**Background**
We mould parts for other toy firms and want a finished product of our own: a small radio-controlled quadcopter with propeller guards, for beginners aged 14 and up. They fly it indoors or in still air, hit walls, and drop it. We have a toolroom, blow and injection moulding, die casting, presses, machining, saws, coating, printing, foam and card cutting, and electronics assembly. Suppliers bring motors, batteries, wire, magnets, textiles and fasteners.

**Goals**
- Fly for 6 minutes on a charge, drawing about 13 W in hover, and still climb when the battery is nearly spent.
- Keep the blades off a wall when a guard meets it with 10 N.
- Survive a fall from a table on to its feet: 30 N on the middle of the craft, and 15 N on the battery.
- Bear 3 N pressed on its top and a 10 N pull on the battery plug.
- Let the owner change the battery by hand, and a motor with a small screwdriver and no soldering.
- Stop by itself within half a second when a rotor is blocked.
- Show which end is the front, also at dusk.
- Obey the handset at 80 m outdoors.

**Constraints**
- 100,000 a year.
- At most 215 x 215 x 50 mm, for the shelf carton.
- At most 65 g ready to fly.
- It works with our 2.4 GHz handset and our USB charger, which takes one 3.7 V lithium cell with a two-pole A30 plug. The radio must meet EN 300 328.
- No loose wires outside that a child or a chair leg can catch.
- Factory cost at most 9 dollars, without handset and charger.

# The design

**Lift from one cell**

The charger fixes one 3.7 V cell. 13 W at 3.7 V is 3.5 A, and six minutes of that takes 350 mAh. I choose a 380 mAh pouch of 38 x 20 x 7.5 mm and 10 g. At 30C it gives 11.4 A, just above the 11.2 A of four motors stalled at 2.8 A each.

Brushless motors would lift more, but each needs its own three-phase controller, and the 9 dollar aim rules that out. Brushed coreless motors need one transistor and one diode each. I take 7 x 20 mm cans with the propeller straight on the 1 mm shaft. The alternative is a gear and a larger, slower propeller. Even at the 215 mm limit, two guards abreast can be only 107.5 mm across. With the stand-off from the wall that I need below, that leaves 69 mm blades against my 56 mm, for four gear pairs and their bearings. Direct drive stays.

My mass budget is 49 g, but the pieces add up to about 58 g, or 14.5 g a rotor. I reckon on 18,200 rpm and 0.69 mN m in hover. Full throttle on a 3.7 V cell takes 0.86 mN m against the motor's rated 0.9, and gives about 18 g a rotor. Four times 18 over 58 is 1.2, a thin reserve. At the allowed 65 g it would be 1.1, so every wall has to be thin.

**Keeping the wall off the blades**

Four separate guards would mean four mouldings and four fastenings, each hanging on its own arm. I join the rings, the deck and the canopy in one hull instead. The rotors stand on a 93 mm square. Each ring is 94.8 mm across outside and 86.6 mm in the bore, so neighbours merge and brace each other. A ring is a channel, open below, with 0.7 mm walls. Between two bores only 6.4 mm is left, and there a zigzag of 0.65 mm ribs resists twisting.

The ring's outside stands 47.4 - 28 = 19.4 mm from the blade tips. I estimate that 10 N pushes it in by 12 mm, which leaves about 7 mm.

Thermoforming could make such a thin shell, but bosses, lamp seats and windows would all be extra work on 100,000 pieces. Injection moulding in polypropylene forms them in one shot and gives a hull that bends and recovers. The side skirts lean 22 degrees, so the mould halves can shut off on each other inside the windows and no slides are needed.

**Four thin legs**

Each motor sits in an upright nylon cage that is also the leg, 26.4 mm tall. Four booms join the cages to a central hub. A level fall brings 30 N from the craft and 15 N from the battery, so each foot takes 45 / 4 = 11.3 N. The boom leaves the hub 21 mm from the centre and the foot is at 65.8 mm, so the moment is 11.3 x 44.8 = 506 N mm.

A closed tube would be the usual boom, but the motors come with their plugs on, and a 3.2 mm plug can't pass through the bore of a 3.3 mm tube. I use an aluminium channel, 3.3 mm square, with a groove 1.1 wide and 2.2 deep, open downward. At 2.5 mm square its section modulus would be only 1.68 mm³ and the stress 300 MPa, past the yield of about 275. On three feet one diagonal pair takes it all, 22.5 N a foot, and so thin a boom would fold at 17 N. At 3.3 mm the section modulus at the groove's edges is 4.4 mm³, so the stress is 506 / 4.4 = 115 MPa on four feet and 22.5 x 44.8 / 4.4 = 229 MPa on three. That costs about 2 g. The groove is no wider than 1.1 mm, so that two 0.6 mm leads jam in it. A harder fall can still bend a boom, so I make the booms replaceable. Carbon fibre would be lighter, but drawn aluminium only has to be sawn, tumbled and anodised, which suits the cost aim.

The booms are pressed in, undrilled, 9 mm deep in the hub. The hub is ABS, moulded with four slides for the seats. A tight fit all round would keep its thin walls heavily stressed for good. So only the two ribs at the tips of the channel's legs have 0.1 mm of interference, and the other six have 0.02. Legs 1.1 mm thick hardly spring, so those two ribs must squash, and whether the hub stays free of cracks there is to be tested.

Each can is pressed up between three ribs on a 6.9 mm circle until it meets the cage's top lip, so thrust pulls it home. Slots in the cage let air to it. The 5.6 mm left below the can is room for the leads, and a nylon foot snaps in there, backs the can's rim and ends flush with the cage.

**Battery below, board above**

Under the canopy the cell would need a door in the hull. I hang it under the hub in an ABS tray, open at the rear, with 0.8 mm over the cell for swelling. A sprung tongue with a 2 mm catch holds it against two foam pads. One finger presses the tongue's tab and another reaches through a 13 mm gap between the stops and pushes the cell out. The tab's underside is still 8.9 mm off the floor.

The flight board lies on four posts on the hub, with foam pads between it and the boom seats. It carries the radio, controller, gyro and motor switches. Dividers read each motor's voltage between pulses. A driven motor that shows under 0.4 V for 0.2 s is blocked, and all four are cut. A wire aerial runs back under the canopy, away from the motor leads.

Those leads turn under the can, rise in an open groove in the cage, run along the boom's groove and pass up through a window in the hub to the board. The grooves are open from the side and the window is wide enough for the plug, so a motor changes with its plug on. The four lamps are one ready-made harness that snaps into the hull. It ends in a plug under the board's nose, where a finger reaches it with the hull on.

Front cages and propellers are red and rear ones black. Two blue lamps face forward, and two red ones sit behind the side windows. Clockwise blades have a pip underneath, and so does the hub by their arms, so a spare can't easily go on the wrong motor.

**Order of work**

Booms go into the hub, and cages on to the booms. Motors follow from below, then their feet. The tray is screwed under the hub and the board on top, and the motors are plugged in. The hull comes down over the booms on four hollow towers and is screwed from below. A key rib stops it from seating back to front. Then come the lamp plug, the propellers, pressed on with the feet on the bench, and the cell. Eight equal 1.4 x 5 mm tapping screws do it all. The 56 mm propellers pass through the bores, so the hull lifts off without removing them.

**Where it stands**

- Size: met, about 195 x 192 x 44 mm against 215 x 215 x 50.
- Mass: met on the estimate of 58 g, though over my own 49 g budget. That is 65 - 58 = 7 g under the limit, but the flight time leaves at best about 1 g of it for the changes below to the rings, the battery lead's guide and the tongue's stop, so all three must be weighed.
- Hover power: 3.5 A would carry 56 g. Hover current grows with about the 1.5th power of the mass, so 58 g takes 3.5 x (58 / 56)^1.5 = 3.7 A, or 3.7 V x 3.7 A = 13.7 W, and the 59 g that the changes lead to takes 3.7 x 3.8 = 14 W. Both are over the 13 W or so in the brief, so the craft must get lighter, or the buyer must be asked whether 14 W will do. The draw itself is to be tested.
- Flight time: 380 mAh at 3.7 A is 6.2 minutes with every drop used. At 59 g the craft takes 3.5 x (59 / 56)^1.5 = 3.8 A, which leaves 6.0 minutes. But the firmware lands the craft when the cell runs low, before every drop is used, so I expect a miss. A larger cell, with the mass it adds, or a lighter hull has to be worked out before release, and the flight timed.
- Climb on a spent battery: to be tested, and the weakest point. With warm windings I would expect a reserve of about 1.1 at 56 g. At 58 g that is 1.1 x 56 / 58 = 1.06, and with the rings, the lead's guide and the tongue's stop it is 1.1 x 56 / 59 = 1.04. The motor and propeller go on a thrust stand before release.
- Guard at 10 N: to be tested, with about 7 mm expected in hand. At the outer corners the rings lie some 6 mm below the blades. They fend off walls, not fingers or table edges, so guarding a hand is missed. All along the outside the rings must be lifted whole, lower edge too, until their tops stand above the blades, so that a hand from the side meets the ring first, and a test must show that the blades don't cut a finger from above. Lifted so, the rings keep their depth and gain little mass, but with 12 mm of give the bore would come within 43.3 - 28 - 12 = 3.3 mm of the tips. The deck's crown, the skirts, the nose and the lamps' seats have to be worked out anew to suit. The model that follows lacks this, as well as the tongue's stop and the battery lead's guide named below, and all three hold up its release.
- Fall, 30 N with the battery's 15 N: met by the booms on the sum above, with 229 MPa against a yield of about 275 even on three feet. A boom that a harder fall bends pulls out and is replaced. Booms this stout don't give way first, so the hub and the cages must bear the full 22.5 N a foot, and they are to be tested.
- Fall, 15 N on the cell: to be tested. I estimate 36 MPa in the tray for a moment, close to yield.
- 3 N on the top: to be tested.
- 10 N on the plug: the socket's flange bears on its collar at about 0.6 MPa. The plate's bending is to be tested.
- Battery by hand: to be tested. The tongue has no stop, and a rough thumb can bend it for good. The tray must get one that ends the tongue's travel just after the 2 mm catch is clear; it isn't in the model yet.
- Motor change: to be tested, above all the force to free the foot and the can. It takes four screws, the plugs of the battery, the lamps and the motor, a propeller to pull off and a snapped foot, with no soldering.
- Blocked rotor: 0.2 s by design, to be tested with the firmware.
- Front and rear: shown by colour and lamps, to be tested at dusk.
- Reach of 80 m, the handset link and EN 300 328: to be tested.
- Charger: met, with one 3.7 V cell and an A30 plug.
- Loose wires: missed at the cell, whose short lead loops round the tray under the craft. The tray needs a guide that takes up this loop and still frees the lead by hand when the battery is changed. Where it can hold the lead without barring the plug or the cell's way out has to be worked out and tried by hand. The motors' leads run in grooves and then close under the hub's plate, and the lamps' wires mostly inside the hull.
- 100,000 a year: moulding, sawing and die cutting suit it, but the lines' output is to be tested.
- Cost: not costed.

design.py (build123d, millimetres) builds the pieces and their assembly, and ends with product, the parts list, where each made piece names the folder of its shop programs. Its other words: bodies: what moves as one, the first standing still; joins: how the copies of a body hold; joints: a tree, each at 0 in the pose drawn; cables: drawn only; order: each copy with the way it comes from, and how far; show: about six seconds of the product at work; limbs: a latch, tab or flap that bends as part of its piece; yearly: how many are made in a year; spec: the ratings, loads, sizes and flows of such a product; drives: what moves each axis; balances: it walks, flies, swims or balances. Part 1 of 2:

FILE: design.py
import math
from functools import cache

from build123d import *


UP = (Align.CENTER, Align.CENTER, Align.MIN)
DOWN = (Align.CENTER, Align.CENTER, Align.MAX)
CORNERS = ((1, -1), (1, 1), (-1, 1), (-1, -1))  # front right, front left, rear left, rear right
DRAFT = 1
PRESS = 0.1  # interference on booms and cans, always at narrow ribs that have room to yield
SNAP_PLAY = 0.1
LEAD_IN = 0.3
INSIDE_R = 0.5  # inside corners of the hub and the cell tray

# Rotor square; the nose points along +x
PITCH = 46.5
ARMS = (-45, 45, 135, -135)
REACH = PITCH * math.sqrt(2)
BLADE_ANGLES = (44, -31, 23, 32)
SPINS = (1, -1, 1, -1)  # 1 is anticlockwise, seen from above
PIP, PIP_HIGH, BLADE_PIP_R, HUB_PIP_AT = 1.2, 0.25, 7, (16.2, 12.9)  # pips under the clockwise blades match pips under the hub by their arms

# Boom: an undrilled channel
BOOM, BOOM_WALL, BOOM_LONG, BOOM_ROOT, BOOM_Z = 3.3, 1.1, 47, 12, 23.5
GROOVE = BOOM - 2 * BOOM_WALL
SOCKET = 5.3
SEAT, SEAT_RIB, SEAT_RIB_PITCH = 3.4, 0.4, 2.4

# Tapping screws 1.4
SCREW, SCREW_LONG, SCREW_HEAD, SCREW_HEAD_HIGH, PILOT, SCREW_CLEAR = 1.4, 5, 2.7, 1.15, 1.1, 1.6

# Hull
WALL = 0.7
DUCT_R, RING_R, RING_EDGE = 43.3, 47.4, 2.2
DECK_Z, DECK_R_LONG, DECK_R_CROSS = 33, 1100, 470
RIM_Z, RIM_R = 20.6, 1000
BASE_Z, TOP_Z = 12, 50  # the hull's bodies are drawn between these heights, then trimmed
PANEL_FROM, PANEL_WIDE = 35, 80
NOSE_X, NOSE_R, NOSE_EDGE = 98, 88, 8.5
TAIL_X, TAIL_R, TAIL_EDGE = 96, 110, 7
SKIRT_Y, SKIRT_Z, SKIRT_R, SKIRT_LEAN, SKIRT_EDGE = 96.8, 16, 112, 22, 1.5
GRILLE_LONG, GRILLE_SUNK, GRILLE_LIP_Z = 53, 1, 22.6
WINDOWS, WINDOW_PITCH, WINDOW_WIDE, WINDOW_Z, WINDOW_HIGH = 6, 8.8, 5.2, 17.5, 4.6
CANOPY_Z = 26
CANOPY = [(-67, 7, 29.6), (-62, 9.5, 32.6), (-54, 13, 35.5), (-42, 17.5, 38.9), (-28, 20, 42), (-14, 21, 43.7),
          (0, 21, 43.8), (13, 20.5, 42.3), (25, 18.5, 39.4), (35, 15, 35.9), (43, 10.5, 32.2), (48, 8, 29.4)]  # x, half width, top
FIN_SPREAD = 8.5  # degrees between the three tail fins
FIN = [(-79, 29.6, 0, 0.4), (-83, 29.4, 3, 1), (-87, 29.2, 4, 1.5), (-90.8, 28.7, 17, 1.8), (-93.8, 26.8, 50, 1.8), (-95, 23.3, 82, 1.8), (-95.2, 19.5, 89, 1.8)]  # x, z, slope, radius
SCOOP_X, SCOOP_Y, SCOOP_Z, SCOOP_DIP = 76.3, 8.5, 30.5, 7
SCOOP_R, SCOOP_BACK, SCOOP_AHEAD = 4.1, 6, 18.5
DECK_HOLE, DECK_HOLES = 2.4, [(57, 0), (0, 57), (0, -57), (-71, 0)]
HULL_BOSS, HULL_BOSS_X, HULL_BOSS_Y, HULL_BOSS_Z, HULL_PILOT_DEEP = 2.8, 7.5, 20.3, 26.8, 4.8
NOTCH_PLAY = 0.3
RIB, SHUT_OFF = 0.9, 3
SKIRT_RIB_Y, SKIRT_RIB_LONG = 86.4, 12
BRACES, BRACE, BRACE_Z = (42, 49, 56.5, 66), 0.65, 22  # a zigzag of ribs keeps each neck from twisting when a ring is struck
WIRE_SLOT, WIRE_SLOT_DEEP = 0.9, 1.3  # notches that grip the lamp wires
COMB, SIDE_COMB_Y, SIDE_COMB_Z, FRONT_COMB_X, FRONT_COMB_Z = 6, 11, 37.5, 22.8, 35.5  # they carry those wires over the board
BOARD_STOP, KEY_Z = 2.4, 22.2

# Lamps: standard 3 mm LEDs on one ready-made harness; each snaps up into a cradle, with its legs and joints free behind it
LAMP, LAMP_LONG, LAMP_RIM, LAMP_RIM_HIGH, LAMP_LEG_PITCH = 3, 5.2, 3.8, 1, 2.54
LAMP_LEG, LAMP_LEG_LONG, LAMP_SLEEVE, LAMP_SLEEVE_LONG, HEADLAMP_CRANK = 0.5, 2.5, 1, 4, 30
CRADLE, CRADLE_BACK, CRADLE_AHEAD, CRADLE_DROP, CRADLE_BEAD, CRADLE_BEAD_LONG = 5.4, 0.8, 2, 2.2, 0.2, 0.5
HEADLAMP_X, HEADLAMP_Z = 75.5, 27.6
SIDE_LAMP_Y, SIDE_LAMP_Z = 80, 22.6
HEADLAMPS = [Pos(HEADLAMP_X, side * SCOOP_Y, HEADLAMP_Z) for side in (-1, 1)]
SIDE_LAMPS = [Location((0, side * SIDE_LAMP_Y, SIDE_LAMP_Z), side * 90) for side in (-1, 1)]

# Motor: coreless 7 x 20
MOTOR_D, MOTOR_LONG, MOTOR_NOSE, SHAFT, SHAFT_OUT, MOTOR_LEAD_PITCH = 7, 20, 2.5, 1, 5, 2.8
MOTOR_Z = 25.6  # the can's front face

# Motor cage; +x points away from the hub
CAGE_D, CAGE_HIGH, CAGE_SHOULDER, CAGE_TOE, CAGE_EYE = 8.7, 26.4, 1, 0.3, 3
CAGE_RIBS, CAGE_RIB_WIDE, CAGE_BARB = 3, 1.4, 0.3
SLOTS, SLOT_TOP_Z, SLOT_PITCH, SLOT_HIGH, SLOT_FROM, SLOT_X = 3, 24, 2.8, 1.2, 2.1, -3.3
VENT_Z, VENT_HIGH, VENT_FROM = 14.6, 3, 1.7
STRUT_WIDE = 2.4
STRUT = [(3.8, 2), (5.8, 2), (8.9, 19.6), (8.9, 21), (5.8, CAGE_HIGH), (3.8, CAGE_HIGH)]
STRUT_WINDOWS = [[(5.6, 18.8), (7.4, 18.8), (7.6, 20.6), (6, 23.4), (5.6, 23.4)], [(5.4, 12.8), (6.5, 12.8), (7.2, 17.2), (5.4, 17.2)], [(4.6, 7), (5.6, 7), (6.2, 11.2), (4.6, 11.2)]]
LEAD_DUCT_X, LEAD_DUCT_Z, LEAD_DUCT_WIDE = -5.3, 3, 3.2
LEAD_NOTCH_Z = 13  # the notch ends in a round, far enough over the barbs for the wall to spring as the can passes them
CAGE_SOCKET_X, CAGE_SOCKET_EDGE = -16, 0.4
BOOM_END_X = BOOM_ROOT + BOOM_LONG - REACH
CAGE_BOSS, CAGE_BOSS_X, CAGE_BOSS_Z = 4.3, -13.3, 17.6
CAGE_LUG, CAGE_LUG_X, CAGE_LUG_WIDE = 1.6, -8.3, 2.8

# Foot: a cup inside the cage's lower end
FOOT_HIGH, FOOT_COLLAR_Z = MOTOR_Z - MOTOR_LONG, 3.6
FOOT_D, FOOT_WALL, FOOT_NOTCH, FOOT_KEY_HIGH = 6.3, 0.6, 2.4, 1.6

# Propeller; z = 0 is the underside of its hub
PROP_Z, PROP_HIGH, PROP_HUB, PROP_NECK, PROP_NECK_HIGH = 27, 5.2, 4, 2.8, 1.3
PROP_BORE, PROP_FLATS, PROP_VENT = 0.92, 5, 0.6  # the bore's flats yield into its corners, and the shaft's end stops under the vent
BLADE_Z, BLADE_CAMBER = 3.6, 0.05
BLADE_EDGE = 0.5  # the blades' edges end in a land that the melt fills
BLADE = [(1, 2.8, 26, 1.1), (3.5, 4.2, 25, 1), (7, 6.3, 22, 0.9), (10.5, 7.6, 18, 0.85), (14, 8.1, 15, 0.8),
         (18, 8, 13, 0.8), (22, 7.5, 11, 0.75), (25, 6.9, 10, 0.7), (27, 6.3, 9, 0.7), (28, 5.4, 9, 0.7)]  # radius, chord, twist, thickness

# Hub
HUB_WALL, HUB_LONG, HUB_WIDE, HUB_ACROSS, HUB_PLAY = 1, 36, 49, 44.6, 0.25
PLATE_Z = RIM_Z
PLATE_TOP = PLATE_Z + HUB_WALL
HUB_SOCKET, HUB_SOCKET_TO, HUB_SOCKET_TOP, HUB_CROTCH, SEAT_RELIEF_R = 5.8, 21, 26.65, 1.5, 0.3
HUB_PRESS = 0.02  # interference where a rib meets the boom's solid metal
HUB_VENT, HUB_VENT_X = 5.5, 13.3
LEAD_WINDOW, LEAD_WINDOW_X, LEAD_WINDOW_Y = (4.4, 2.8), 7.2, 15.6  # a motor's plug passes up through it
POST, POST_X, POST_Y, POST_PIN = 3, 12.8, 5.4, 1.4
COLLAR_Y, COLLAR_HIGH, COLLAR_PLAY, COLLAR_STOP_X, COLLAR_ROOT_R = 20.5, 3, 0.2, 2.5, 0.4
TOWER, SCREW_WELL = 5, 3

# Cell: a 380 mAh pouch 752036, which is 38 long with its board
CELL_LONG, CELL_WIDE, CELL_THICK, CELL_SWELL = 38, 20, 7.5, 0.8
CELL_Z = PLATE_Z - CELL_SWELL - CELL_THICK
PAD_CORNER = 0.6
CELL_PAD, CELL_PAD_FITTED, CELL_PAD_Y = (6, 3.5, 3), 2.1, 8.4  # on the end stops, where the cell never slides over them; fitted: at the stops' foot
BOARD_PAD, BOARD_PAD_FITTED, BOARD_PAD_R = (4, 4, 1.5), 1.05, 16

# Cell tray: two runners, a sprung catch at the rear and a stop in each front corner; it latches packs up to 39 long
TRAY_WALL, BAY_WIDE, FINGER_GAP, RIM_PLAY = 0.9, 21, 13, 0.5
TRAY_FLOOR = CELL_Z - TRAY_WALL
MOUTH_X, CATCH_X, STOP_X = -20.5, -CELL_LONG / 2, CELL_LONG / 2 + CELL_PAD_FITTED
KERB_HIGH, KERB_FROM, KERB_TO, KERB_SLOPE = 2.8, 6.5, 14, 15
STRAP, STRAP_X = 5, 1.5
TONGUE, TONGUE_THICK, CATCH_HIGH, CATCH_LAND, CATCH_RAMP, TAB_DROP, TAB_LONG = 10, 1.2, 2, 1.2, 27, 2.2, 2.5
TONGUE_ROOT, TONGUE_Z = STRAP_X - STRAP / 2, CELL_Z - 0.2  # strap and tongue lie under the runners, so that the cell neither meets nor loads them
EAR_LONG, EAR_EDGE, EAR_THICK, EAR_Y, EAR_PIN_X = 8.4, 1.8, 1.1, 13.8, 3

# Flight board and its plugs
BOARD, BOARD_THICK, BOARD_CORNER = 30, 0.8, 2.5
BOARD_NOSE_X, BOARD_NOSE_WIDE, BOARD_NOSE_CORNER = 23.5, 13, 1
BOARD_Z = HUB_SOCKET_TOP + BOARD_PAD_FITTED
BOARD_TOP = BOARD_Z + BOARD_THICK
MOTOR_HEADER, MOTOR_HEADER_OFFSET, MOTOR_HEADER_FLOOR, MOTOR_PIN_PITCH = (4.2, 4.5, 1.4), -0.27, 0.35, 1.2  # Molex Pico-EZmate, pressed in from above
MOTOR_PLUG, MOTOR_PLUG_NECK = (3.2, 3.4, 1.25), 2.2
MOTOR_HEADER_X, MOTOR_HEADER_Y = 6.7, 11.6
MOTOR_HEADERS = [(sx * MOTOR_HEADER_X, sy * MOTOR_HEADER_Y, 180 * (sy > 0)) for sx, sy in CORNERS]  # x, y, turn
PIN_PITCH, PIN_HOLE = 1.25, 0.5  # Molex PicoBlade
HEADER_DEEP, HEADER_HIGH, HEADER_FLOOR, HEADER_WALL, HEADER_OFFSET, PLUG_TOP = 3.2, 4.2, 1.4, 0.45, 0.45, 5.5
LAMP_PINS, LAMP_HEADER_X = 8, 20.8  # under the board's nose, where a finger reaches it once the hull is on
LAMP_PAIRS = {("head", -1): (1, 2), ("head", 1): (8, 7), ("side", -1): (3, 4), ("side", 1): (6, 5)}  # each lamp's plus and minus pin
LAMP_HEADER_LONG = (LAMP_PINS - 1) * PIN_PITCH + 3
SUPPLY_PITCH, SUPPLY_Y, SUPPLY_HOLE = 2.8, 12.6, 1.3
AERIAL_AT, AERIAL_HOLE = (-13.4, 0), 0.6
CELL_SOCKET, CELL_PLUG, CELL_PLUG_GRIP, CELL_PIN_PITCH = (5.9, 4.5, 6), (4.9, 3.3, 4.5), 4, 2  # cell connector A30 with two bullet contacts
CELL_FLANGE = 1


def tan(angle):
    return math.tan(math.radians(angle))


def cos(angle):
    return math.cos(math.radians(angle))


# ---------------------------------------------------------------- hull

@cache
def under_deck(inset):
    """All that lies under the deck, which is crowned both ways."""
    span = 110
    fall = span**2 / (2 * (DECK_R_CROSS - inset))
    edge = DECK_Z - inset - fall
    axis = Axis((0, 0, DECK_Z - DECK_R_LONG), (0, 1, 0))
    with BuildPart() as part:
        with BuildSketch(Plane.YZ):
            with BuildLine():
                Bezier((-span, edge), (0, edge + 2 * fall), (span, edge))
                Polyline((span, edge), (span, 0), (-span, 0), (-span, edge))
            make_face()
        revolve(axis=axis, revolution_arc=14)
    return part.part.rotate(axis, -7)


@cache
def under_rim():
    """All that lies under the hull's arched lower rim."""
    span = 140
    edge = RIM_Z - RIM_R + math.sqrt(RIM_R**2 - span**2)
    with BuildPart() as part:
        with BuildSketch(Plane.YZ):
            with BuildLine():
                ThreePointArc((-span, edge), (0, RIM_Z), (span, edge))
                Polyline((span, edge), (span, -20), (-span, -20), (-span, edge))
            make_face()
        extrude(amount=span, both=True)
    return part.part


def drum(centre, r, lean, z=RIM_Z, seam=0):
    """An upright round of radius r at height z, whose wall leans inward."""
    with BuildPart() as part:
        with Locations(Location((*centre, BASE_Z), (0, 0, seam))):
            Cone(r + (z - BASE_Z) * tan(lean), r - (TOP_Z - z) * tan(lean), TOP_Z - BASE_Z, align=UP)
    return part.part


def shoulder(body, place, wide, edge, inset):
    """The part of a drum that lies ahead of place and under the deck, with its top edge rounded."""
    with BuildPart() as part:
        add(body)
        with Locations(place):
            Box(PANEL_WIDE, wide, TOP_Z, align=(Align.MIN, Align.CENTER, Align.MIN), mode=Mode.INTERSECT)
        add(under_deck(inset), mode=Mode.INTERSECT)
        fillet(part.faces().filter_by(GeomType.CONE)[0].edges().sort_by(lambda e: e.center().Z)[-1], edge)
    return part.part


def canopy(inset):
    """A hump along x through half-elliptic sections that spring from under the deck."""
    with BuildPart() as part:
        for k, (x, half, top) in enumerate(CANOPY):
            a, b = CANOPY[max(k - 1, 0)], CANOPY[min(k + 1, len(CANOPY) - 1)]
            crown = inset * math.hypot(1, (b[2] - a[2]) / (b[0] - a[0]))
            with BuildSketch(Plane.YZ.offset(x)):
                with BuildLine():
                    arch = EllipticalCenterArc((0, CANOPY_Z), half - inset, top - CANOPY_Z - crown, start_angle=0, arc_size=180)
                    Line(arch @ 1, arch @ 0)
                make_face()
        loft()
    return part.part


def skirt_centre(side):
    return (0, side * (SKIRT_Y - SKIRT_R))


def grille_radius(z, inset=0):
    return SKIRT_R - GRILLE_SUNK - inset / cos(SKIRT_LEAN) - (z - SKIRT_Z) * tan(SKIRT_LEAN)


def grille_recess(side, inset):
    """The sunk band of a side skirt, under an upright lip."""
    with BuildPart() as part:
        with Locations((0, side * SKIRT_Y, 0)):
            Box(GRILLE_LONG + 2 * inset, 24, TOP_Z - 5, align=UP)
        with Locations((0, 0, BASE_Z + 1)):
            Box(80, 240, 20, align=UP, mode=Mode.INTERSECT)
        add(drum(skirt_centre(side), grille_radius(SKIRT_Z, inset), SKIRT_LEAN, SKIRT_Z), mode=Mode.SUBTRACT)
        add(drum(skirt_centre(side), grille_radius(GRILLE_LIP_Z) - inset, 3, GRILLE_LIP_Z), mode=Mode.SUBTRACT)
    return part.part


def scoop(side, inset):
    """The egg-shaped hollow in front of a headlamp."""
    with BuildPart() as part:
        with BuildSketch():
            with BuildLine():
                ahead = EllipticalCenterArc((SCOOP_BACK, 0), SCOOP_AHEAD + inset, SCOOP_R + inset, start_angle=0, arc_size=90)
                back = EllipticalCenterArc((SCOOP_BACK, 0), SCOOP_BACK + inset, SCOOP_R + inset, start_angle=90, arc_size=90)
                Line(back @ 1, ahead @ 0)
            make_face()
        revolve(axis=Axis.X)
    return Pos(SCOOP_X, side * SCOOP_Y, SCOOP_Z) * Rot(0, SCOOP_DIP, 0) * Rot(90, 0, 0) * part.part


@cache
def hull_body(inset):
    """Deck, rings, panels and canopy as one solid, inset from the outer skin."""
    ring_top, panel_top = inset - 0.02, inset - 0.05  # the shoulders stand a hair proud until the deck trims them
    rings = [shoulder(drum((sx * PITCH, sy * PITCH), RING_R - inset, DRAFT, seam=arm + 180), Location((sx * PITCH, sy * PITCH), arm), 3 * RING_R, RING_EDGE - inset, ring_top)
             for (sx, sy), arm in zip(CORNERS, ARMS)]
    nose = shoulder(drum((NOSE_X - NOSE_R, 0), NOSE_R - inset, DRAFT, seam=180), Location((PANEL_FROM, 0), 0), PANEL_WIDE, NOSE_EDGE - inset, panel_top)
    tail = shoulder(drum((TAIL_R - TAIL_X, 0), TAIL_R - inset, DRAFT), Location((-PANEL_FROM, 0), 180), PANEL_WIDE, TAIL_EDGE - inset, panel_top)
    sides = [shoulder(drum(skirt_centre(side), SKIRT_R - inset / cos(SKIRT_LEAN), SKIRT_LEAN, SKIRT_Z), Location((0, side * PANEL_FROM), side * 90), PANEL_WIDE, SKIRT_EDGE - inset, panel_top)
             for side in (1, -1)]
    with BuildPart() as part:
        with Locations((0, 0, BASE_Z)):
            Box(2 * PITCH, 2 * PITCH, DECK_Z + 2 - BASE_Z, align=UP)
        add([nose, tail, *sides])
        add(rings)
        add(under_deck(inset), mode=Mode.INTERSECT)
        add(canopy(inset))
        add([drum((sx * PITCH, sy * PITCH), DUCT_R + inset, -DRAFT, seam=arm) for (sx, sy), arm in zip(CORNERS, ARMS)], mode=Mode.SUBTRACT)
        add([grille_recess(side, inset) for side in (1, -1)], mode=Mode.SUBTRACT)
        add([scoop(side, inset) for side in (1, -1)], mode=Mode.SUBTRACT)
        add([tail_fin(k * FIN_SPREAD, inset) for k in (-1, 0, 1)])
    return part.part


def tail_fin(turn, inset):
    """A fin that grows out of the deck and runs down over the tail's shoulder."""
    with BuildPart() as part:
        for x, z, slope, radius in [row for row in FIN if row[3] > inset]:
            with BuildSketch(Plane((x, 0, z), x_dir=(cos(90 - slope), 0, -cos(slope)), z_dir=(-cos(slope), 0, -cos(90 - slope)))):
                Circle(radius - inset)
        loft()
    return part.part.rotate(Axis((TAIL_R - TAIL_X, 0, 0), (0, 0, 1)), turn)


def deck_z(x, y):
    return DECK_Z - x**2 / (2 * DECK_R_LONG) - y**2 / (2 * DECK_R_CROSS)


def lamp_hollow():
    """The room for a lamp that points along x, open downward; two beads close under its rim"""
    r, groove, bead = (LAMP + SNAP_PLAY) / 2, (LAMP_RIM + SNAP_PLAY) / 2, LAMP_RIM / 2 - CRADLE_BEAD
    dome, back = LAMP_LONG - LAMP / 2, -CRADLE_BACK - LEAD_IN
    with BuildPart() as part:
        with BuildSketch() as plan:
            with Locations((dome, 0)):
                Circle(r)
                Rectangle(dome - back, 2 * r, align=(Align.MAX, Align.CENTER))
        extrude(amount=-CRADLE_DROP - 1, taper=-DRAFT)
        revolve(split(plan.sketch, Plane.ZX, mode=Mode.PRIVATE), Axis.X, 180)
        with BuildSketch(Plane.YZ.offset(-SNAP_PLAY / 2)):
            Circle(groove)
            with Locations((0, -CRADLE_DROP + 2 * LEAD_IN)):
                Rectangle(2 * bead, CRADLE_DROP - 2 * LEAD_IN, align=(Align.CENTER, Align.MIN))
                Trapezoid(2 * bead + 3 * LEAD_IN, 3 * LEAD_IN, 90 - math.degrees(math.atan(0.5)), align=(Align.CENTER, Align.MAX))
        extrude(amount=CRADLE_BEAD_LONG)
        with BuildSketch(Plane.YZ.offset(CRADLE_BEAD_LONG - SNAP_PLAY / 2)):
            Circle(groove)
            Rectangle(2 * groove, CRADLE_DROP + LEAD_IN, align=(Align.CENTER, Align.MAX))
        extrude(amount=LAMP_RIM_HIGH + SNAP_PLAY - CRADLE_BEAD_LONG)
    return part.part


def lamp_hollows(places):
    return [place * lamp_hollow() for place in places]


def neck_braces():
    """Ribs that run from wall to wall of the nose's neck, to and fro"""
    ends = [Vector(x, (-1) ** k * (PITCH - math.sqrt((DUCT_R + WALL / 2) ** 2 - (x - PITCH) ** 2))) for k, x in enumerate(BRACES)]
    with BuildPart() as part:
        for a, b in zip(ends, ends[1:]):
            with BuildSketch(Plane.XY.offset(BRACE_Z)):
                with Locations((a + b) / 2):
                    Rectangle((b - a).length + 2 * WALL, BRACE, rotation=math.degrees(math.atan2(b.Y - a.Y, b.X - a.X)))
            extrude(amount=TOP_Z - BRACE_Z, taper=-DRAFT / 2)
        with Locations((PITCH, 0, BRACE_Z)):
            Box(PITCH, WIRE_SLOT, WIRE_SLOT_DEEP, align=UP, mode=Mode.SUBTRACT)
    return part.part


def hull_fittings():
    """Bosses, lamp cradles, stops and ribs that hang from the deck"""
    with BuildPart() as part:
        with Locations((0, 0, HULL_BOSS_Z)):  # screw bosses
            with GridLocations(2 * HULL_BOSS_X, 2 * HULL_BOSS_Y, 2, 2):
                Cone(HULL_BOSS / 2, HULL_BOSS / 2 + 10 * tan(DRAFT), 10, align=UP)
                Cylinder(PILOT / 2, HULL_PILOT_DEEP, align=UP, mode=Mode.SUBTRACT)
                Cone(SCREW_CLEAR / 2, PILOT / 2, LEAD_IN, align=UP, mode=Mode.SUBTRACT)
        for place in HEADLAMPS + SIDE_LAMPS:  # lamp cradles
            with BuildSketch(Plane(place * Pos(-CRADLE_BACK, 0, -CRADLE_DROP))):
                Rectangle(CRADLE_BACK + CRADLE_AHEAD, CRADLE, align=(Align.MIN, Align.CENTER))
            extrude(amount=8, taper=-DRAFT)
        add(lamp_hollows(SIDE_LAMPS), mode=Mode.SUBTRACT)
        with BuildSketch(Plane.XY.offset(HULL_BOSS_Z)):  # two stops keep the cell socket in its collar
            with Locations((COLLAR_STOP_X, COLLAR_Y), (-COLLAR_STOP_X, COLLAR_Y)):
                Rectangle(RIB, CELL_SOCKET[1])
        extrude(amount=10, taper=-DRAFT / 2)
        with BuildSketch(Plane.XY.offset(KEY_Z)):  # a hull that is turned about stands on that socket with this key, out of the screws' reach
            with Locations((COLLAR_STOP_X, -COLLAR_Y)):
                Rectangle(RIB, CELL_SOCKET[1])
        extrude(amount=15, taper=-DRAFT / 2)
        with BuildSketch(Plane.XY.offset(BOARD_TOP + SNAP_PLAY)):  # two stops back the board's nose while the lamps are plugged in
            with Locations((FRONT_COMB_X, 0)):
                with GridLocations(0, COMB + BOARD_STOP - RIB, 1, 2):
                    Rectangle(RIB, BOARD_STOP)
        extrude(amount=13, taper=-DRAFT / 2)
        for place in (Pos(FRONT_COMB_X, 0, FRONT_COMB_Z), *[Location((0, side * SIDE_COMB_Y, SIDE_COMB_Z), 90) for side in (1, -1)]):  # combs
            with BuildSketch(Plane(place)):
                Rectangle(BRACE, COMB)
            extrude(amount=6, taper=-DRAFT / 2)
            with Locations(place):
                Box(2 * RIB, WIRE_SLOT, WIRE_SLOT_DEEP, align=UP, mode=Mode.SUBTRACT)
        with PolarLocations(0, 4):
            add(neck_braces())
        with BuildSketch(Plane.XY.offset(WINDOW_Z)):  # a rib ties each skirt to the deck
            with PolarLocations(SKIRT_RIB_Y + SKIRT_RIB_LONG / 2, 2, 90):
                Rectangle(SKIRT_RIB_LONG, BRACE)
        extrude(amount=10, taper=-DRAFT / 2)
    return part.solids()


@cache
def hull_room():
    """The hollow under the skin"""
    with BuildPart() as part:
        add(hull_body(WALL))
        add(hull_fittings(), mode=Mode.SUBTRACT)
    return part.part


def boom_notches():
    """Where the booms pass the duct walls"""
    with BuildPart() as part:
        with BuildSketch(Plane.XY.offset(BOOM_Z + BOOM / 2 + NOTCH_PLAY)):
            with PolarLocations(REACH - DUCT_R - WALL / 2, 4, 45):
                Rectangle(3, BOOM + 2 * NOTCH_PLAY)
        extrude(amount=-6, taper=-3)
    return part.part


def skirt_windows(side):
    step = math.degrees(WINDOW_PITCH / SKIRT_R)
    with BuildPart() as part:
        with Locations((*skirt_centre(side), WINDOW_Z)):
            with PolarLocations(grille_radius(WINDOW_Z + WINDOW_HIGH / 2, WALL / 2), WINDOWS, side * 90 - step * (WINDOWS - 1) / 2, step * WINDOWS):
                Box(4, WINDOW_WIDE, WINDOW_HIGH, align=UP)
    return part.part


def deck_holes():
    with BuildPart() as part:
        with Locations(*[(x, y, deck_z(x, y)) for x, y in DECK_HOLES]):
            Cone(DECK_HOLE / 2 - 2 * WALL * tan(SHUT_OFF), DECK_HOLE / 2 + 2 * WALL * tan(SHUT_OFF), 4 * WALL)
    return part.part


def make_hull():
    with BuildPart() as hull:
        add(hull_body(0))
        add(under_rim(), mode=Mode.SUBTRACT)
        add(hull_room(), mode=Mode.SUBTRACT)
        add([skirt_windows(1), skirt_windows(-1), boom_notches(), deck_holes(), *lamp_hollows(HEADLAMPS)], mode=Mode.SUBTRACT)
    return hull.part


# ---------------------------------------------------------------- arms

def boom_seat(plane, deep):
    """A square seat for a boom, from its mouth at plane inward, with two ribs on each face and a lead-in"""
    with BuildPart() as part:
        with BuildSketch(plane):
            Rectangle(SEAT, SEAT)
            with PolarLocations(SEAT / 2, 4):
                with GridLocations(0, SEAT_RIB_PITCH, 1, 2):
                    Rectangle(SEAT - BOOM + PRESS, SEAT_RIB, mode=Mode.SUBTRACT)
        extrude(amount=deep)
        with BuildSketch(plane):
            Rectangle(BOOM - PRESS + 2 * LEAD_IN, BOOM - PRESS + 2 * LEAD_IN)
        extrude(amount=2 * LEAD_IN, taper=30)
    return part.part


def cage_boom_seat():
    return boom_seat(Plane.YZ.offset(CAGE_SOCKET_X).shift_origin((CAGE_SOCKET_X, 0, BOOM_Z)), BOOM_END_X - CAGE_SOCKET_X)


def cage_lead_way():
    """The open groove into which the motor's leads are pressed: out through a notch, up the duct and along under the socket"""
    with BuildPart() as part:
        with BuildSketch(Plane.XZ):
            Polygon((-FOOT_D / 2, 0), (-FOOT_D / 2, LEAD_NOTCH_Z), (-CAGE_D / 2 + 0.05, LEAD_NOTCH_Z), (-CAGE_D / 2 + 0.05, BOOM_Z - SOCKET / 2),
                    (CAGE_SOCKET_X, BOOM_Z - SOCKET / 2), (CAGE_SOCKET_X, 0), align=None)
        extrude(amount=GROOVE / 2, both=True)
        with BuildSketch(Plane.YZ.offset(-FOOT_D / 2)):
            with Locations((0, LEAD_NOTCH_Z)):
                Circle(GROOVE / 2)
        extrude(amount=(FOOT_D - CAGE_D) / 2)
    return part.part


def cage_bore():
    """The motor's bore with its ribs, open downward"""
    r, top = MOTOR_D / 2 + 0.01, FOOT_COLLAR_Z - SNAP_PLAY / 2
    mouth, rib, barb = r + MOTOR_Z * tan(DRAFT / 2), (MOTOR_D - PRESS) / 2, MOTOR_D / 2 - CAGE_BARB
    with BuildPart() as grip:  # each rib presses on the can and ends in a barb under the foot's collar; the notched wall is their spring
        with BuildSketch(Plane.XZ):
            Polygon((mouth, top - 2.6), (mouth, MOTOR_Z), (rib, MOTOR_Z), (rib, top), (barb, top - CAGE_BARB / 2), (barb, top - 0.7), align=None)
        extrude(amount=CAGE_RIB_WIDE / 2, both=True)
    with BuildPart() as part:
        with BuildSketch(Plane.XZ):
            Polygon((0, 0), (mouth + 0.1, 0), (mouth, LEAD_IN), (r, MOTOR_Z), (CAGE_EYE / 2, MOTOR_Z), (CAGE_EYE / 2, CAGE_HIGH + 0.2), (0, CAGE_HIGH + 0.2), align=None)
        revolve(axis=Axis.Z)
        with PolarLocations(0, CAGE_RIBS):
            add(grip.part, mode=Mode.SUBTRACT)
    return part.part


def cage_slots():
    """The slots that cool the motor."""
    r = CAGE_D / 2
    with BuildPart() as part:
        for side in (1, -1):
            with Locations(*[(SLOT_X, side * (SLOT_FROM + r / 2), SLOT_TOP_Z - k * SLOT_PITCH) for k in range(SLOTS)]):
                Box(CAGE_D, r, SLOT_HIGH, align=(Align.MIN, Align.CENTER, Align.CENTER))
            with Locations((0, side * (VENT_FROM + r / 2), VENT_Z)):
                Box(CAGE_D, r, VENT_HIGH)
    return part.part


def make_cage():
    r = CAGE_D / 2
    with BuildPart() as cage:
        with BuildSketch(Plane.XZ) as outline:
            Polygon((0, 0), (r, 0), (r, CAGE_HIGH - 0.1), (0, CAGE_HIGH + 0.15), align=None)
            fillet(outline.vertices().group_by(Axis.X)[-1].sort_by(Axis.Y)[-1], CAGE_SHOULDER)
            fillet(outline.vertices().group_by(Axis.X)[-1].sort_by(Axis.Y)[0], CAGE_TOE)
        revolve(axis=Axis.Z)
        with BuildSketch(Plane.XZ):  # outer strut
            Polygon(*STRUT, align=None)
            for window in STRUT_WINDOWS:
                Polygon(*window, align=None, mode=Mode.SUBTRACT)
        extrude(amount=STRUT_WIDE / 2, both=True)
        with BuildSketch(Plane.XZ):  # duct for the motor's leads
            Polygon((0, LEAD_DUCT_Z), (0, BOOM_Z), (LEAD_DUCT_X, BOOM_Z), (LEAD_DUCT_X, LEAD_DUCT_Z), align=None)
        extrude(amount=LEAD_DUCT_WIDE / 2, both=True)
        with BuildSketch(Plane.YZ.offset(CAGE_SOCKET_X)):  # boom socket
            with Locations((0, BOOM_Z)):
                RectangleRounded(SOCKET, SOCKET, CAGE_SOCKET_EDGE)
        extrude(amount=-CAGE_SOCKET_X - MOTOR_D / 4)
        with Locations((CAGE_BOSS_X, 0, CAGE_BOSS_Z)):  # boss and lug hold the leads under the socket
            Cylinder(CAGE_BOSS / 2, BOOM_Z - BOOM / 2 - CAGE_BOSS_Z, align=UP)
        with Locations((CAGE_LUG_X, 0, BOOM_Z - SOCKET / 2)):
            Box(CAGE_LUG, CAGE_LUG_WIDE, CAGE_LUG)
        add([cage_slots(), cage_bore(), cage_boom_seat(), cage_lead_way()], mode=Mode.SUBTRACT)
    return cage.part


def foot_notch(long):
    """The way for the motor's leads out of the foot, over its key."""
    with BuildPart() as part:
        with BuildSketch(Plane.XY.offset(FOOT_KEY_HIGH)):
            with Locations((-FOOT_D / 4, 0)):
                Rectangle(long, FOOT_NOTCH, align=(Align.MAX, Align.CENTER))
        extrude(amount=FOOT_HIGH, taper=-SHUT_OFF)
    return part.part


def make_foot():
    r, collar, inside = FOOT_D / 2, (MOTOR_D - PRESS) / 2, FOOT_D / 2 - FOOT_WALL
    with BuildPart() as foot:
        with BuildSketch(Plane.XZ):
            Polygon((0, 0), (r - 0.04, 0), (r, FOOT_COLLAR_Z), (collar, FOOT_COLLAR_Z), (collar, FOOT_HIGH - LEAD_IN), (collar - 0.15, FOOT_HIGH),
                    (inside + 0.05, FOOT_HIGH), (inside - 0.04, FOOT_WALL), (0, FOOT_WALL), align=None)
        revolve(axis=Axis.Z)
        with Locations((-inside, 0, 0)):  # a key in the cage's notch clocks it
            Box(CAGE_D / 2 - inside, GROOVE - SNAP_PLAY, FOOT_KEY_HIGH, align=(Align.MAX, Align.CENTER, Align.MIN))
        add(foot_notch(r), mode=Mode.SUBTRACT)
    return foot.part


def make_boom():
    with BuildPart() as boom:
        with BuildSketch(Plane.YZ):
            Rectangle(BOOM, BOOM)
            with Locations((0, -BOOM_WALL / 2)):
                Rectangle(GROOVE, BOOM - BOOM_WALL, mode=Mode.SUBTRACT)
        extrude(amount=BOOM_LONG)
    return boom.part


def camber_line(chord, twist, hand, beyond=0):
    """Trailing edge, middle and leading edge of a blade section, across and up; hand 1 turns anticlockwise."""
    half = chord / 2 + beyond
    droop = BLADE_CAMBER * chord * (half / (chord / 2)) ** 2
    y, z, middle = hand * half * cos(twist), half * cos(90 - twist), BLADE_Z + BLADE_CAMBER * chord / 2
    return (-y, middle - droop - z), (0, middle), (y, middle - droop + z)


def propeller(hand):
    with BuildPart() as blade:
        for radius, chord, twist, thick in BLADE:
            with BuildSketch(Plane.YZ.offset(radius)):
                with BuildLine():
                    line, halves = camber_line(chord, twist, hand), (BLADE_EDGE / 2, thick / 2, BLADE_EDGE / 2)
                    back = [(y, z + h) for (y, z), h in zip(line, halves)]
                    face = [(y, z - h) for (y, z), h in zip(line, halves)]
                    Spline(*back)
                    Line(back[2], face[2])
                    Spline(*face[::-1])
                    Line(face[0], back[0])
                make_face()
        loft()
        if hand < 0:
            _, chord, twist, thick = next(row for row in BLADE if row[0] == BLADE_PIP_R)
            with Locations((BLADE_PIP_R, *camber_line(chord, twist, hand)[1])):
                Cylinder(PIP / 2, thick / 2 + 1.5 * PIP_HIGH, align=DOWN)
    r, bore = PROP_HUB / 2, PROP_BORE / 2
    with BuildPart() as prop:
        with BuildSketch(Plane.XZ):
            Polygon((bore + 0.25, 0), (PROP_NECK / 2 - 0.1, 0), (PROP_NECK / 2, PROP_NECK_HIGH - 0.3), (r - 0.05, PROP_NECK_HIGH), (r, BLADE_Z),
                    (r - 0.05, PROP_HIGH - 0.2), (r - 0.25, PROP_HIGH), (PROP_VENT / 2, PROP_HIGH), (PROP_VENT / 2, 1.5 * LEAD_IN), align=None)
        revolve(axis=Axis.Z)
        with BuildSketch():
            RegularPolygon(bore, PROP_FLATS, major_radius=False)
        extrude(amount=MOTOR_Z + SHAFT_OUT - PROP_Z, mode=Mode.SUBTRACT)
        with PolarLocations(0, 2):
            add(blade.part)
    return prop.part


def make_propeller_ccw():
    return propeller(1)


def make_propeller_cw():
    return propeller(-1)


# ---------------------------------------------------------------- hub

def hub_boom_seat(arm):
    """A boom's seat with a round relief in each corner, so that the press fit starts no crack there.
    Only the two ribs at the tips of the channel's legs have the full interference, and squash; the other six guide the boom."""
    mouth, deep = Plane((HUB_SOCKET_TO, 0, BOOM_Z), x_dir=(0, 1, 0), z_dir=(-1, 0, 0)), HUB_SOCKET_TO - BOOM_ROOT
    with BuildPart() as part:
        add(boom_seat(mouth, deep))
        with BuildSketch(mouth):
            Rectangle(BOOM - HUB_PRESS, BOOM - HUB_PRESS)
            with Locations((0, SEAT_RIB_PITCH / 2)):
                Rectangle(SEAT, SEAT_RIB, mode=Mode.SUBTRACT)
            with GridLocations(BOOM, BOOM, 2, 2):
                Circle(SEAT_RELIEF_R)
        extrude(amount=deep)
    return Rot(0, 0, arm) * part.part


def screw_wells():
    """The hollows of the four towers, in which the hull screws' heads lie."""
    deep = HULL_BOSS_Z - HUB_WALL - PLATE_Z
    with BuildPart() as part:
        with Locations((0, 0, PLATE_Z)):
            with GridLocations(2 * HULL_BOSS_X, 2 * HULL_BOSS_Y, 2, 2):
                Cone(SCREW_WELL / 2 + deep * tan(DRAFT), SCREW_WELL / 2, deep, align=UP)
    return part.part


def tray_pilots():
    """The pilot holes of the tray's screws."""
    with BuildPart() as part:
        with Locations((0, EAR_Y, PLATE_Z), (0, -EAR_Y, PLATE_Z)):
            Cylinder(PILOT / 2, SCREW_LONG - EAR_THICK, align=UP)
            Cone(SCREW_CLEAR / 2, PILOT / 2, LEAD_IN, align=UP)
    return part.part


def rooted(sketch, top, radius=INSIDE_R):
    """A drafted upstand with its root rounded, on a slab as thick as the hub's plate."""
    with BuildPart() as part:
        with Locations((0, 0, PLATE_Z)):
            Box(2 * HUB_WIDE, 2 * HUB_WIDE, HUB_WALL, align=UP)
        extrude(Pos(0, 0, PLATE_TOP) * sketch, top - PLATE_TOP, taper=DRAFT)
        slab = part.faces().filter_by_position(Axis.Z, PLATE_TOP - 0.01, PLATE_TOP + 0.01).sort_by(SortBy.AREA)[-1]
        fillet([edge for wire in slab.inner_wires() for edge in wire.edges()], radius)
    return part.part


def hub_pockets():
    """They core out the cross between the booms' seats."""
    with BuildPart() as part:
        with BuildSketch(Plane.XY.offset(PLATE_TOP)):
            with PolarLocations(HUB_SOCKET / 2, 4, 45):
                RectangleRounded(BOOM_ROOT - HUB_WALL - HUB_SOCKET / 2, BOOM, 1, align=(Align.MIN, Align.CENTER))
            Circle(BOOM / 2)
        extrude(amount=HUB_SOCKET, taper=-DRAFT)
        fillet(part.edges().group_by(Axis.Z)[0], INSIDE_R)
    return part.part


def make_hub():
    opening = CELL_SOCKET[0] + COLLAR_PLAY, CELL_SOCKET[1] + COLLAR_PLAY
    with BuildSketch() as cross:  # the walls of the four closed boom sockets run on through the middle as a cross
        with PolarLocations(0, 2, 45, 180):
            Rectangle(HUB_WIDE, HUB_SOCKET)
        fillet(cross.vertices().sort_by_distance((0, 0))[:4], HUB_CROTCH)
    with BuildSketch() as towers:  # hollow towers on which the hull stands
        with GridLocations(2 * HULL_BOSS_X, 2 * HULL_BOSS_Y, 2, 2):
            Circle(TOWER / 2)
    with BuildSketch() as bosses:  # bosses of the tray's screws
        with GridLocations(0, 2 * EAR_Y, 1, 2):
            Circle(POST / 2)
    with BuildSketch() as posts:  # board posts: two take screws, two end in pins
        with GridLocations(2 * POST_X, 2 * POST_Y, 2, 2):
            Circle(POST / 2 + (BOARD_Z - PLATE_TOP) * tan(DRAFT))
    with BuildSketch() as collar:  # collar for the cell socket
        with Locations((0, COLLAR_Y)):
            RectangleRounded(opening[0] + 2 * HUB_WALL, opening[1] + 2 * HUB_WALL, 0.8)
    with BuildPart() as hub:
        add(rooted(cross.sketch, HUB_SOCKET_TOP))
        with BuildSketch(Plane.XY.offset(PLATE_TOP)):  # the sockets' mouths
            with PolarLocations(HUB_SOCKET_TO, 4, 45):
                Rectangle(HUB_SOCKET_TO, 2 * HUB_SOCKET, align=(Align.MIN, Align.CENTER))
        extrude(amount=2 * HUB_SOCKET, taper=-DRAFT, mode=Mode.SUBTRACT)
        add(rooted(towers.sketch, HULL_BOSS_Z))
        add(rooted(bosses.sketch, PLATE_Z - EAR_THICK + SCREW_LONG))
        add(rooted(posts.sketch, BOARD_Z))
        add(rooted(collar.sketch, PLATE_Z + COLLAR_HIGH, COLLAR_ROOT_R))
        with BuildSketch(Plane.XY.offset(PLATE_Z)):  # the plate's outline pilots the hull
            Rectangle(HUB_LONG, HUB_WIDE)
            with Locations(Rot(0, 0, 45)):
                Rectangle(HUB_ACROSS, HUB_ACROSS, mode=Mode.INTERSECT)
            with GridLocations(2 * PITCH, 2 * PITCH, 2, 2):
                Circle(DUCT_R + WALL + HUB_PLAY, mode=Mode.SUBTRACT)
            with GridLocations(2 * LEAD_WINDOW_X, 2 * LEAD_WINDOW_Y, 2, 2):
                RectangleRounded(*LEAD_WINDOW, 0.8, mode=Mode.SUBTRACT)
            with GridLocations(2 * HUB_VENT_X, 0, 2, 1):  # air for the board
                Circle(HUB_VENT / 2, mode=Mode.SUBTRACT)
            with Locations((EAR_PIN_X, EAR_Y), (EAR_PIN_X, -EAR_Y)):
                Circle((POST_PIN + SNAP_PLAY) / 2, mode=Mode.SUBTRACT)
        extrude(amount=BOARD_TOP - PLATE_Z, mode=Mode.INTERSECT)
        with Locations((0, 0, PLATE_TOP)):
            with GridLocations(2 * HULL_BOSS_X, 2 * HULL_BOSS_Y, 2, 2):
                Cylinder(SCREW_CLEAR / 2, HULL_BOSS_Z - PLATE_TOP, align=UP, mode=Mode.SUBTRACT)
        add([screw_wells(), hub_pockets(), tray_pilots(), *[hub_boom_seat(arm) for arm in ARMS]], mode=Mode.SUBTRACT)
        with Locations(*[(sx * HUB_PIP_AT[0], sy * HUB_PIP_AT[1], PLATE_Z) for (sx, sy), spin in zip(CORNERS, SPINS) if spin < 0]):
            Cylinder(PIP / 2, PIP_HIGH, align=DOWN)
        with Locations((POST_X, POST_Y, BOARD_Z), (-POST_X, -POST_Y, BOARD_Z)):
            Cylinder(PILOT / 2, BOARD_Z - PLATE_TOP, align=DOWN, mode=Mode.SUBTRACT)
            Cone(PILOT / 2, SCREW_CLEAR / 2, LEAD_IN, align=DOWN, mode=Mode.SUBTRACT)
        with Locations((POST_X, -POST_Y, BOARD_Z), (-POST_X, POST_Y, BOARD_Z)):
            Cylinder(POST_PIN / 2, BOARD_THICK, align=UP)
            with Locations((0, 0, BOARD_THICK)):
                Cone(POST_PIN / 2, POST_PIN / 2 - LEAD_IN, 0.5, align=UP)
        with Locations((0, COLLAR_Y, PLATE_Z)):
            Box(*opening, COLLAR_HIGH, align=UP, mode=Mode.SUBTRACT)
        with BuildSketch(Plane.XY.offset(PLATE_Z + COLLAR_HIGH)):
            with Locations((0, COLLAR_Y)):
                Rectangle(opening[0] + 2 * LEAD_IN, opening[1] + 2 * LEAD_IN)
        extrude(amount=-2 * LEAD_IN, taper=30, mode=Mode.SUBTRACT)
    return hub.part


def trough(rear, front, wide, floor, radius):
    """A block from floor up to the hub, rounded along its bottom and front. Its sides lean enough for the mould to shut off in the tray's openings."""
    with BuildPart() as part:
        with BuildSketch(Plane.XY.offset(floor)):
            with Locations((rear, 0)):
                Rectangle(front - rear, wide, align=(Align.MIN, Align.CENTER))
        extrude(amount=PLATE_Z - floor)
        draft(part.faces().filter_by(Axis.Z, reverse=True), Plane.XY.offset(floor), -SHUT_OFF)
        fillet(part.edges() - part.faces().sort_by(Axis.Z)[-1].edges() - part.faces().sort_by(Axis.X)[0].edges(), radius)
    return part.part


def tray_outline():
    """The tray's outside."""
    return trough(MOUTH_X, STOP_X + TRAY_WALL, BAY_WIDE + 2 * TRAY_WALL, TRAY_FLOOR, INSIDE_R + TRAY_WALL)


def tongue_top():
    """The tongue's upper side, from its root rearward: the catch's upright face, its land, the ramp, and the tab, which lies clear under the cell's way."""
    crest, toe = CATCH_X - CATCH_LAND, CATCH_X - CATCH_LAND - (CATCH_HIGH + TAB_DROP) / tan(CATCH_RAMP)
    return [(STRAP_X, TONGUE_Z), (CATCH_X, TONGUE_Z), (CATCH_X, CELL_Z + CATCH_HIGH), (crest, CELL_Z + CATCH_HIGH), (toe, CELL_Z - TAB_DROP), (toe - TAB_LONG, CELL_Z - TAB_DROP)]


def make_cell_tray():
    top, under, high = tongue_top(), TONGUE_Z - TONGUE_THICK, PLATE_Z - TRAY_FLOOR
    with BuildPart() as tray:
        add(tray_outline())
        with BuildSketch(Plane.XY.offset(PLATE_Z)):  # ears
            Rectangle(EAR_LONG, 2 * (EAR_Y + EAR_EDGE))
        extrude(amount=-EAR_THICK)
        roots = tray.edges().filter_by(Axis.X).filter_by_position(Axis.Z, PLATE_Z - EAR_THICK - 0.01, PLATE_Z - EAR_THICK + 0.01)
        fillet(roots.filter_by_position(Axis.Y, -EAR_Y, EAR_Y), INSIDE_R)
        with Locations((0, EAR_Y, PLATE_Z), (0, -EAR_Y, PLATE_Z)):
            Cylinder(SCREW_CLEAR / 2, EAR_THICK, align=DOWN, mode=Mode.SUBTRACT)
        add(trough(-CELL_LONG, STOP_X, BAY_WIDE, CELL_Z, INSIDE_R), mode=Mode.SUBTRACT)  # the bay, open at the rear
        with BuildSketch(Plane.XY.offset(CELL_Z)) as gap:  # a finger pushes the cell out between the stops and the runners
            Rectangle(2 * CELL_LONG, FINGER_GAP)
        extrude(amount=high, taper=-DRAFT, mode=Mode.SUBTRACT)
        extrude(gap.sketch, amount=-TRAY_WALL, mode=Mode.SUBTRACT)
        with BuildSketch(Plane.XZ) as windows:  # between the ears and the corner posts, the side walls are low kerbs
            with Locations(*[(side * (KERB_FROM + KERB_TO) / 2, CELL_Z + KERB_HIGH) for side in (1, -1)]):
                Trapezoid(KERB_TO - KERB_FROM + 2 * high * tan(KERB_SLOPE), high, 90 + KERB_SLOPE, align=(Align.CENTER, Align.MIN))
            fillet(windows.vertices().group_by(Axis.Y)[0], INSIDE_R)
        extrude(amount=BAY_WIDE, both=True, mode=Mode.SUBTRACT)
        with Locations((0, 0, PLATE_Z)):  # beyond the hub's plate, the posts stay under the hull's rim
            with GridLocations(HUB_LONG + STRAP, 0, 2, 1):
                Box(STRAP, 2 * BAY_WIDE, 2 * RIM_PLAY, mode=Mode.SUBTRACT)
        with BuildSketch(Plane.YZ.offset(MOUTH_X - 2 * LEAD_IN)) as mouth:  # lead-in at the mouth
            with Locations((0, CELL_Z - 2 * LEAD_IN)):
                Trapezoid(BAY_WIDE + 4 * LEAD_IN + 4 * high * tan(SHUT_OFF), 2 * high, 90 + SHUT_OFF, align=(Align.CENTER, Align.MIN))
            fillet(mouth.vertices().group_by(Axis.Y)[0], INSIDE_R + 2 * LEAD_IN)
        extrude(amount=8 * LEAD_IN, taper=18, mode=Mode.SUBTRACT)
        with BuildSketch(Plane.XY.offset(under)):  # the strap that joins the runners carries the tongue; it flares into both
            with Locations((STRAP_X, 0)):
                Rectangle(STRAP + 2 * INSIDE_R, FINGER_GAP + 2 * TRAY_WALL)
            with Locations((TONGUE_ROOT + STRAP, 0)):
                RectangleRounded(STRAP, FINGER_GAP, INSIDE_R, align=(Align.MIN, Align.CENTER), mode=Mode.SUBTRACT)
            with Locations(*[(TONGUE_ROOT, side * (FINGER_GAP + TONGUE) / 4) for side in (1, -1)]):
                RectangleRounded(STRAP, (FINGER_GAP - TONGUE) / 2, INSIDE_R, align=(Align.MAX, Align.CENTER), mode=Mode.SUBTRACT)
        extrude(amount=TONGUE_THICK)
        with BuildSketch(Plane.XZ) as tongue:
            Polygon(*top, *[(x, z - TONGUE_THICK) for x, z in top[:2:-1]], (top[3][0], under), (STRAP_X, under), align=None)
            fillet([tongue.vertices().sort_by_distance(corner)[0] for corner in (top[1], (top[3][0], top[3][1] - TONGUE_THICK))], INSIDE_R)
        extrude(amount=TONGUE / 2, both=True)
        with Locations((EAR_PIN_X, EAR_Y, PLATE_Z), (EAR_PIN_X, -EAR_Y, PLATE_Z)):  # its pins fit the hub one way only
            Cylinder(POST_PIN / 2, HUB_WALL, align=UP)
            with Locations((0, 0, HUB_WALL)):
                Cone(POST_PIN / 2, POST_PIN / 2 - LEAD_IN, 0.5, align=UP)
    return tray.part


def foam_pad(long, wide, thick):
    with BuildPart() as pad:
        with BuildSketch():
            RectangleRounded(long, wide, PAD_CORNER)
        extrude(amount=thick)
    return pad.part


def make_board_pad():
    return foam_pad(*BOARD_PAD)


def make_cell_pad():
    return foam_pad(*CELL_PAD)


def lamp_pin(k):
    """Where pin k of the lamp socket lies across the board, counted from the right."""
    return (k - (LAMP_PINS + 1) / 2) * PIN_PITCH


def plus_lane(corner):
    """Pin 1 of every motor socket is plus: 1 where that is the inner pin, -1 where it is the outer."""
    return -corner[0] * corner[1]

def make_board():
    with BuildPart() as board:
        with BuildSketch() as outline:
            RectangleRounded(BOARD, BOARD, BOARD_CORNER)
            Rectangle(BOARD_NOSE_X, BOARD_NOSE_WIDE, align=(Align.MIN, Align.CENTER))
            fillet(outline.vertices().filter_by_position(Axis.Y, -BOARD / 4, BOARD / 4), BOARD_NOSE_CORNER)
            with GridLocations(2 * POST_X, 2 * POST_Y, 2, 2):
                Circle(SCREW_CLEAR / 2, mode=Mode.SUBTRACT)
            with Locations(*[(LAMP_HEADER_X, lamp_pin(k)) for k in range(1, LAMP_PINS + 1)]):
                Circle(PIN_HOLE / 2, mode=Mode.SUBTRACT)
            with Locations((SUPPLY_PITCH / 2, SUPPLY_Y), (-SUPPLY_PITCH / 2, SUPPLY_Y)):
                Circle(SUPPLY_HOLE / 2, mode=Mode.SUBTRACT)
            with Locations(AERIAL_AT):
                Circle(AERIAL_HOLE / 2, mode=Mode.SUBTRACT)
        extrude(amount=BOARD_THICK)
    return board.part


# ---------------------------------------------------------------- bought pieces

def make_motor_can():
    with BuildPart() as can:
        Cylinder(MOTOR_D / 2, MOTOR_LONG, align=DOWN)
        fillet(can.edges().group_by(Axis.Z)[-1], 0.4)
        Cylinder(MOTOR_NOSE / 2, 0.5, align=UP)  # front bearing
        with Locations((0, 0, -MOTOR_LONG)):
            Cylinder(MOTOR_D / 2 - 0.5, 0.8, mode=Mode.SUBTRACT)  # the brush cap lies inside the rim
        with PolarLocations(0.3 * MOTOR_D, 3, 90):
            Cylinder(0.35, 0.6, align=DOWN, mode=Mode.SUBTRACT)  # vent dimples
        with Locations((0, 0, 0.5)):
            Hole(SHAFT / 2 + 0.03, MOTOR_LONG - 1.5)
    return can.part


def make_motor_shaft():
    with BuildPart() as shaft:
        with Locations((0, 0, SHAFT_OUT)):
            Cylinder(SHAFT / 2, SHAFT_OUT + MOTOR_LONG - 3, align=DOWN)
        chamfer(shaft.edges().group_by(Axis.Z)[-1], 0.1)
    return shaft.part


def make_cell():
    with BuildPart() as cell:
        Box(CELL_LONG, CELL_WIDE, CELL_THICK, align=UP)
        fillet(cell.edges().filter_by(Axis.X), 1.8)
        fillet(cell.faces().filter_by(Axis.X).edges(), 0.9)
    return cell.part


def lamp(crank):
    """It points along x; behind a straight length its legs turn aside by crank, and a sleeve covers each wire's joint."""
    with BuildPart() as part:
        with Locations(Rot(0, 90, 0)):
            Cylinder(LAMP_RIM / 2, LAMP_RIM_HIGH, align=UP)
            Cylinder(LAMP / 2, LAMP_LONG - LAMP / 2, align=UP)
            with Locations((0, 0, LAMP_LONG - LAMP / 2)):
                Sphere(LAMP / 2, arc_size1=0, align=UP)
        with Locations((0, 0, LAMP_LEG_PITCH / 2), (0, 0, -LAMP_LEG_PITCH / 2)):
            Box(LAMP_LEG_LONG + LAMP_LEG / 2, LAMP_LEG, LAMP_LEG, align=(Align.MAX, Align.CENTER, Align.CENTER))
            with Locations(Location((-LAMP_LEG_LONG, 0, 0), crank) * Rot(0, -90, 0)):
                Cylinder(LAMP_SLEEVE / 2, LAMP_SLEEVE_LONG, align=UP)
    return part.part


def make_headlamp():
    return lamp(HEADLAMP_CRANK)


def make_side_lamp():
    return lamp(0)


def make_motor_socket():
    with BuildPart() as part:
        with Locations((0, MOTOR_HEADER_OFFSET, 0)):
            Box(*MOTOR_HEADER, align=UP)
        with Locations((0, MOTOR_HEADER_OFFSET, MOTOR_HEADER_FLOOR)):
            Box(*MOTOR_PLUG, align=UP, mode=Mode.SUBTRACT)
            Box(MOTOR_PLUG_NECK + SNAP_PLAY, MOTOR_HEADER[1], MOTOR_PLUG[2], align=(Align.CENTER, Align.MAX, Align.MIN), mode=Mode.SUBTRACT)  # keyway
    return part.part


def make_motor_plug():
    with BuildPart() as part:
        with Locations((0, MOTOR_HEADER_OFFSET, MOTOR_HEADER_FLOOR)):
            Box(MOTOR_PLUG[0] + 0.02, MOTOR_PLUG[1] + 0.02, MOTOR_PLUG[2], align=UP)
            Box(MOTOR_PLUG_NECK, MOTOR_HEADER[1] / 2, MOTOR_PLUG[2], align=(Align.CENTER, Align.MAX, Align.MIN))  # key, from which the leads leave
    return part.part


def make_lamp_socket():
    with BuildPart() as part:
        with Locations((0, HEADER_OFFSET, 0)):
            Box(LAMP_HEADER_LONG, HEADER_DEEP, HEADER_HIGH, align=UP)
            with Locations((0, 0, HEADER_FLOOR)):
                Box(LAMP_HEADER_LONG - 2 * HEADER_WALL, HEADER_DEEP - 2 * HEADER_WALL, HEADER_HIGH, align=UP, mode=Mode.SUBTRACT)
                with Locations((0, HEADER_DEEP / 2, 0)):
                    Box(1.1, 1, HEADER_HIGH, align=UP, mode=Mode.SUBTRACT)  # keyway
        with GridLocations(PIN_PITCH, 0, LAMP_PINS, 1):
            Cylinder(0.2, BOARD_THICK + 0.8, align=DOWN)
    return part.part


def make_lamp_plug():
    with BuildPart() as part:
        with Locations((0, HEADER_OFFSET, HEADER_FLOOR)):
            Box(LAMP_HEADER_LONG - 2 * HEADER_WALL + 0.02, HEADER_DEEP - 2 * HEADER_WALL + 0.02, PLUG_TOP - HEADER_FLOOR, align=UP)
            with Locations((0, HEADER_DEEP / 2 - 0.4, 0)):
                Box(1, 0.8, PLUG_TOP - HEADER_FLOOR, align=UP)  # key
        with Locations((0, HEADER_OFFSET, PLUG_TOP)):
            Box(LAMP_HEADER_LONG, HEADER_DEEP, 0.8, align=DOWN)
    return part.part


def make_cell_socket():
    with BuildPart() as part:
        Box(*CELL_SOCKET, align=UP)
        with Locations((0, 0, COLLAR_HIGH)):
            Box(CELL_SOCKET[0] + 2 * CELL_FLANGE, CELL_SOCKET[1] + 2 * CELL_FLANGE, CELL_FLANGE, align=UP)
        Box(*CELL_PLUG, align=UP, mode=Mode.SUBTRACT)
        with Locations((0, CELL_PLUG[1] / 2, 0)):
            Box(1.1, 0.7, CELL_PLUG[2], align=UP, mode=Mode.SUBTRACT)  # keyway
    return part.part


def make_cell_plug():
    with BuildPart() as part:
        Box(CELL_PLUG[0] + 0.02, CELL_PLUG[1] + 0.02, CELL_PLUG[2] - 0.1, align=UP)
        with Locations((0, CELL_PLUG[1] / 2, 0)):
            Box(1, 0.6, CELL_PLUG[2] - 0.1, align=UP)  # key
        Box(*CELL_SOCKET[:2], CELL_PLUG_GRIP, align=DOWN)
    return part.part


def make_screw():
    with BuildPart() as screw:
        with BuildSketch(Plane.XZ):
            Polygon((0, -SCREW_LONG), (0.15, -SCREW_LONG), (SCREW / 2, 1.1 - SCREW_LONG), (SCREW / 2, 0), (SCREW_HEAD / 2, 0), (SCREW_HEAD / 2, 0.65), (0.95, SCREW_HEAD_HIGH), (0, SCREW_HEAD_HIGH), align=None)
        revolve(axis=Axis.Z)
        with Locations((0, 0, SCREW_HEAD_HIGH)):
            Box(1.4, 0.35, 1.2, mode=Mode.SUBTRACT)
            Box(0.35, 1.4, 1.2, mode=Mode.SUBTRACT)
    return screw.part
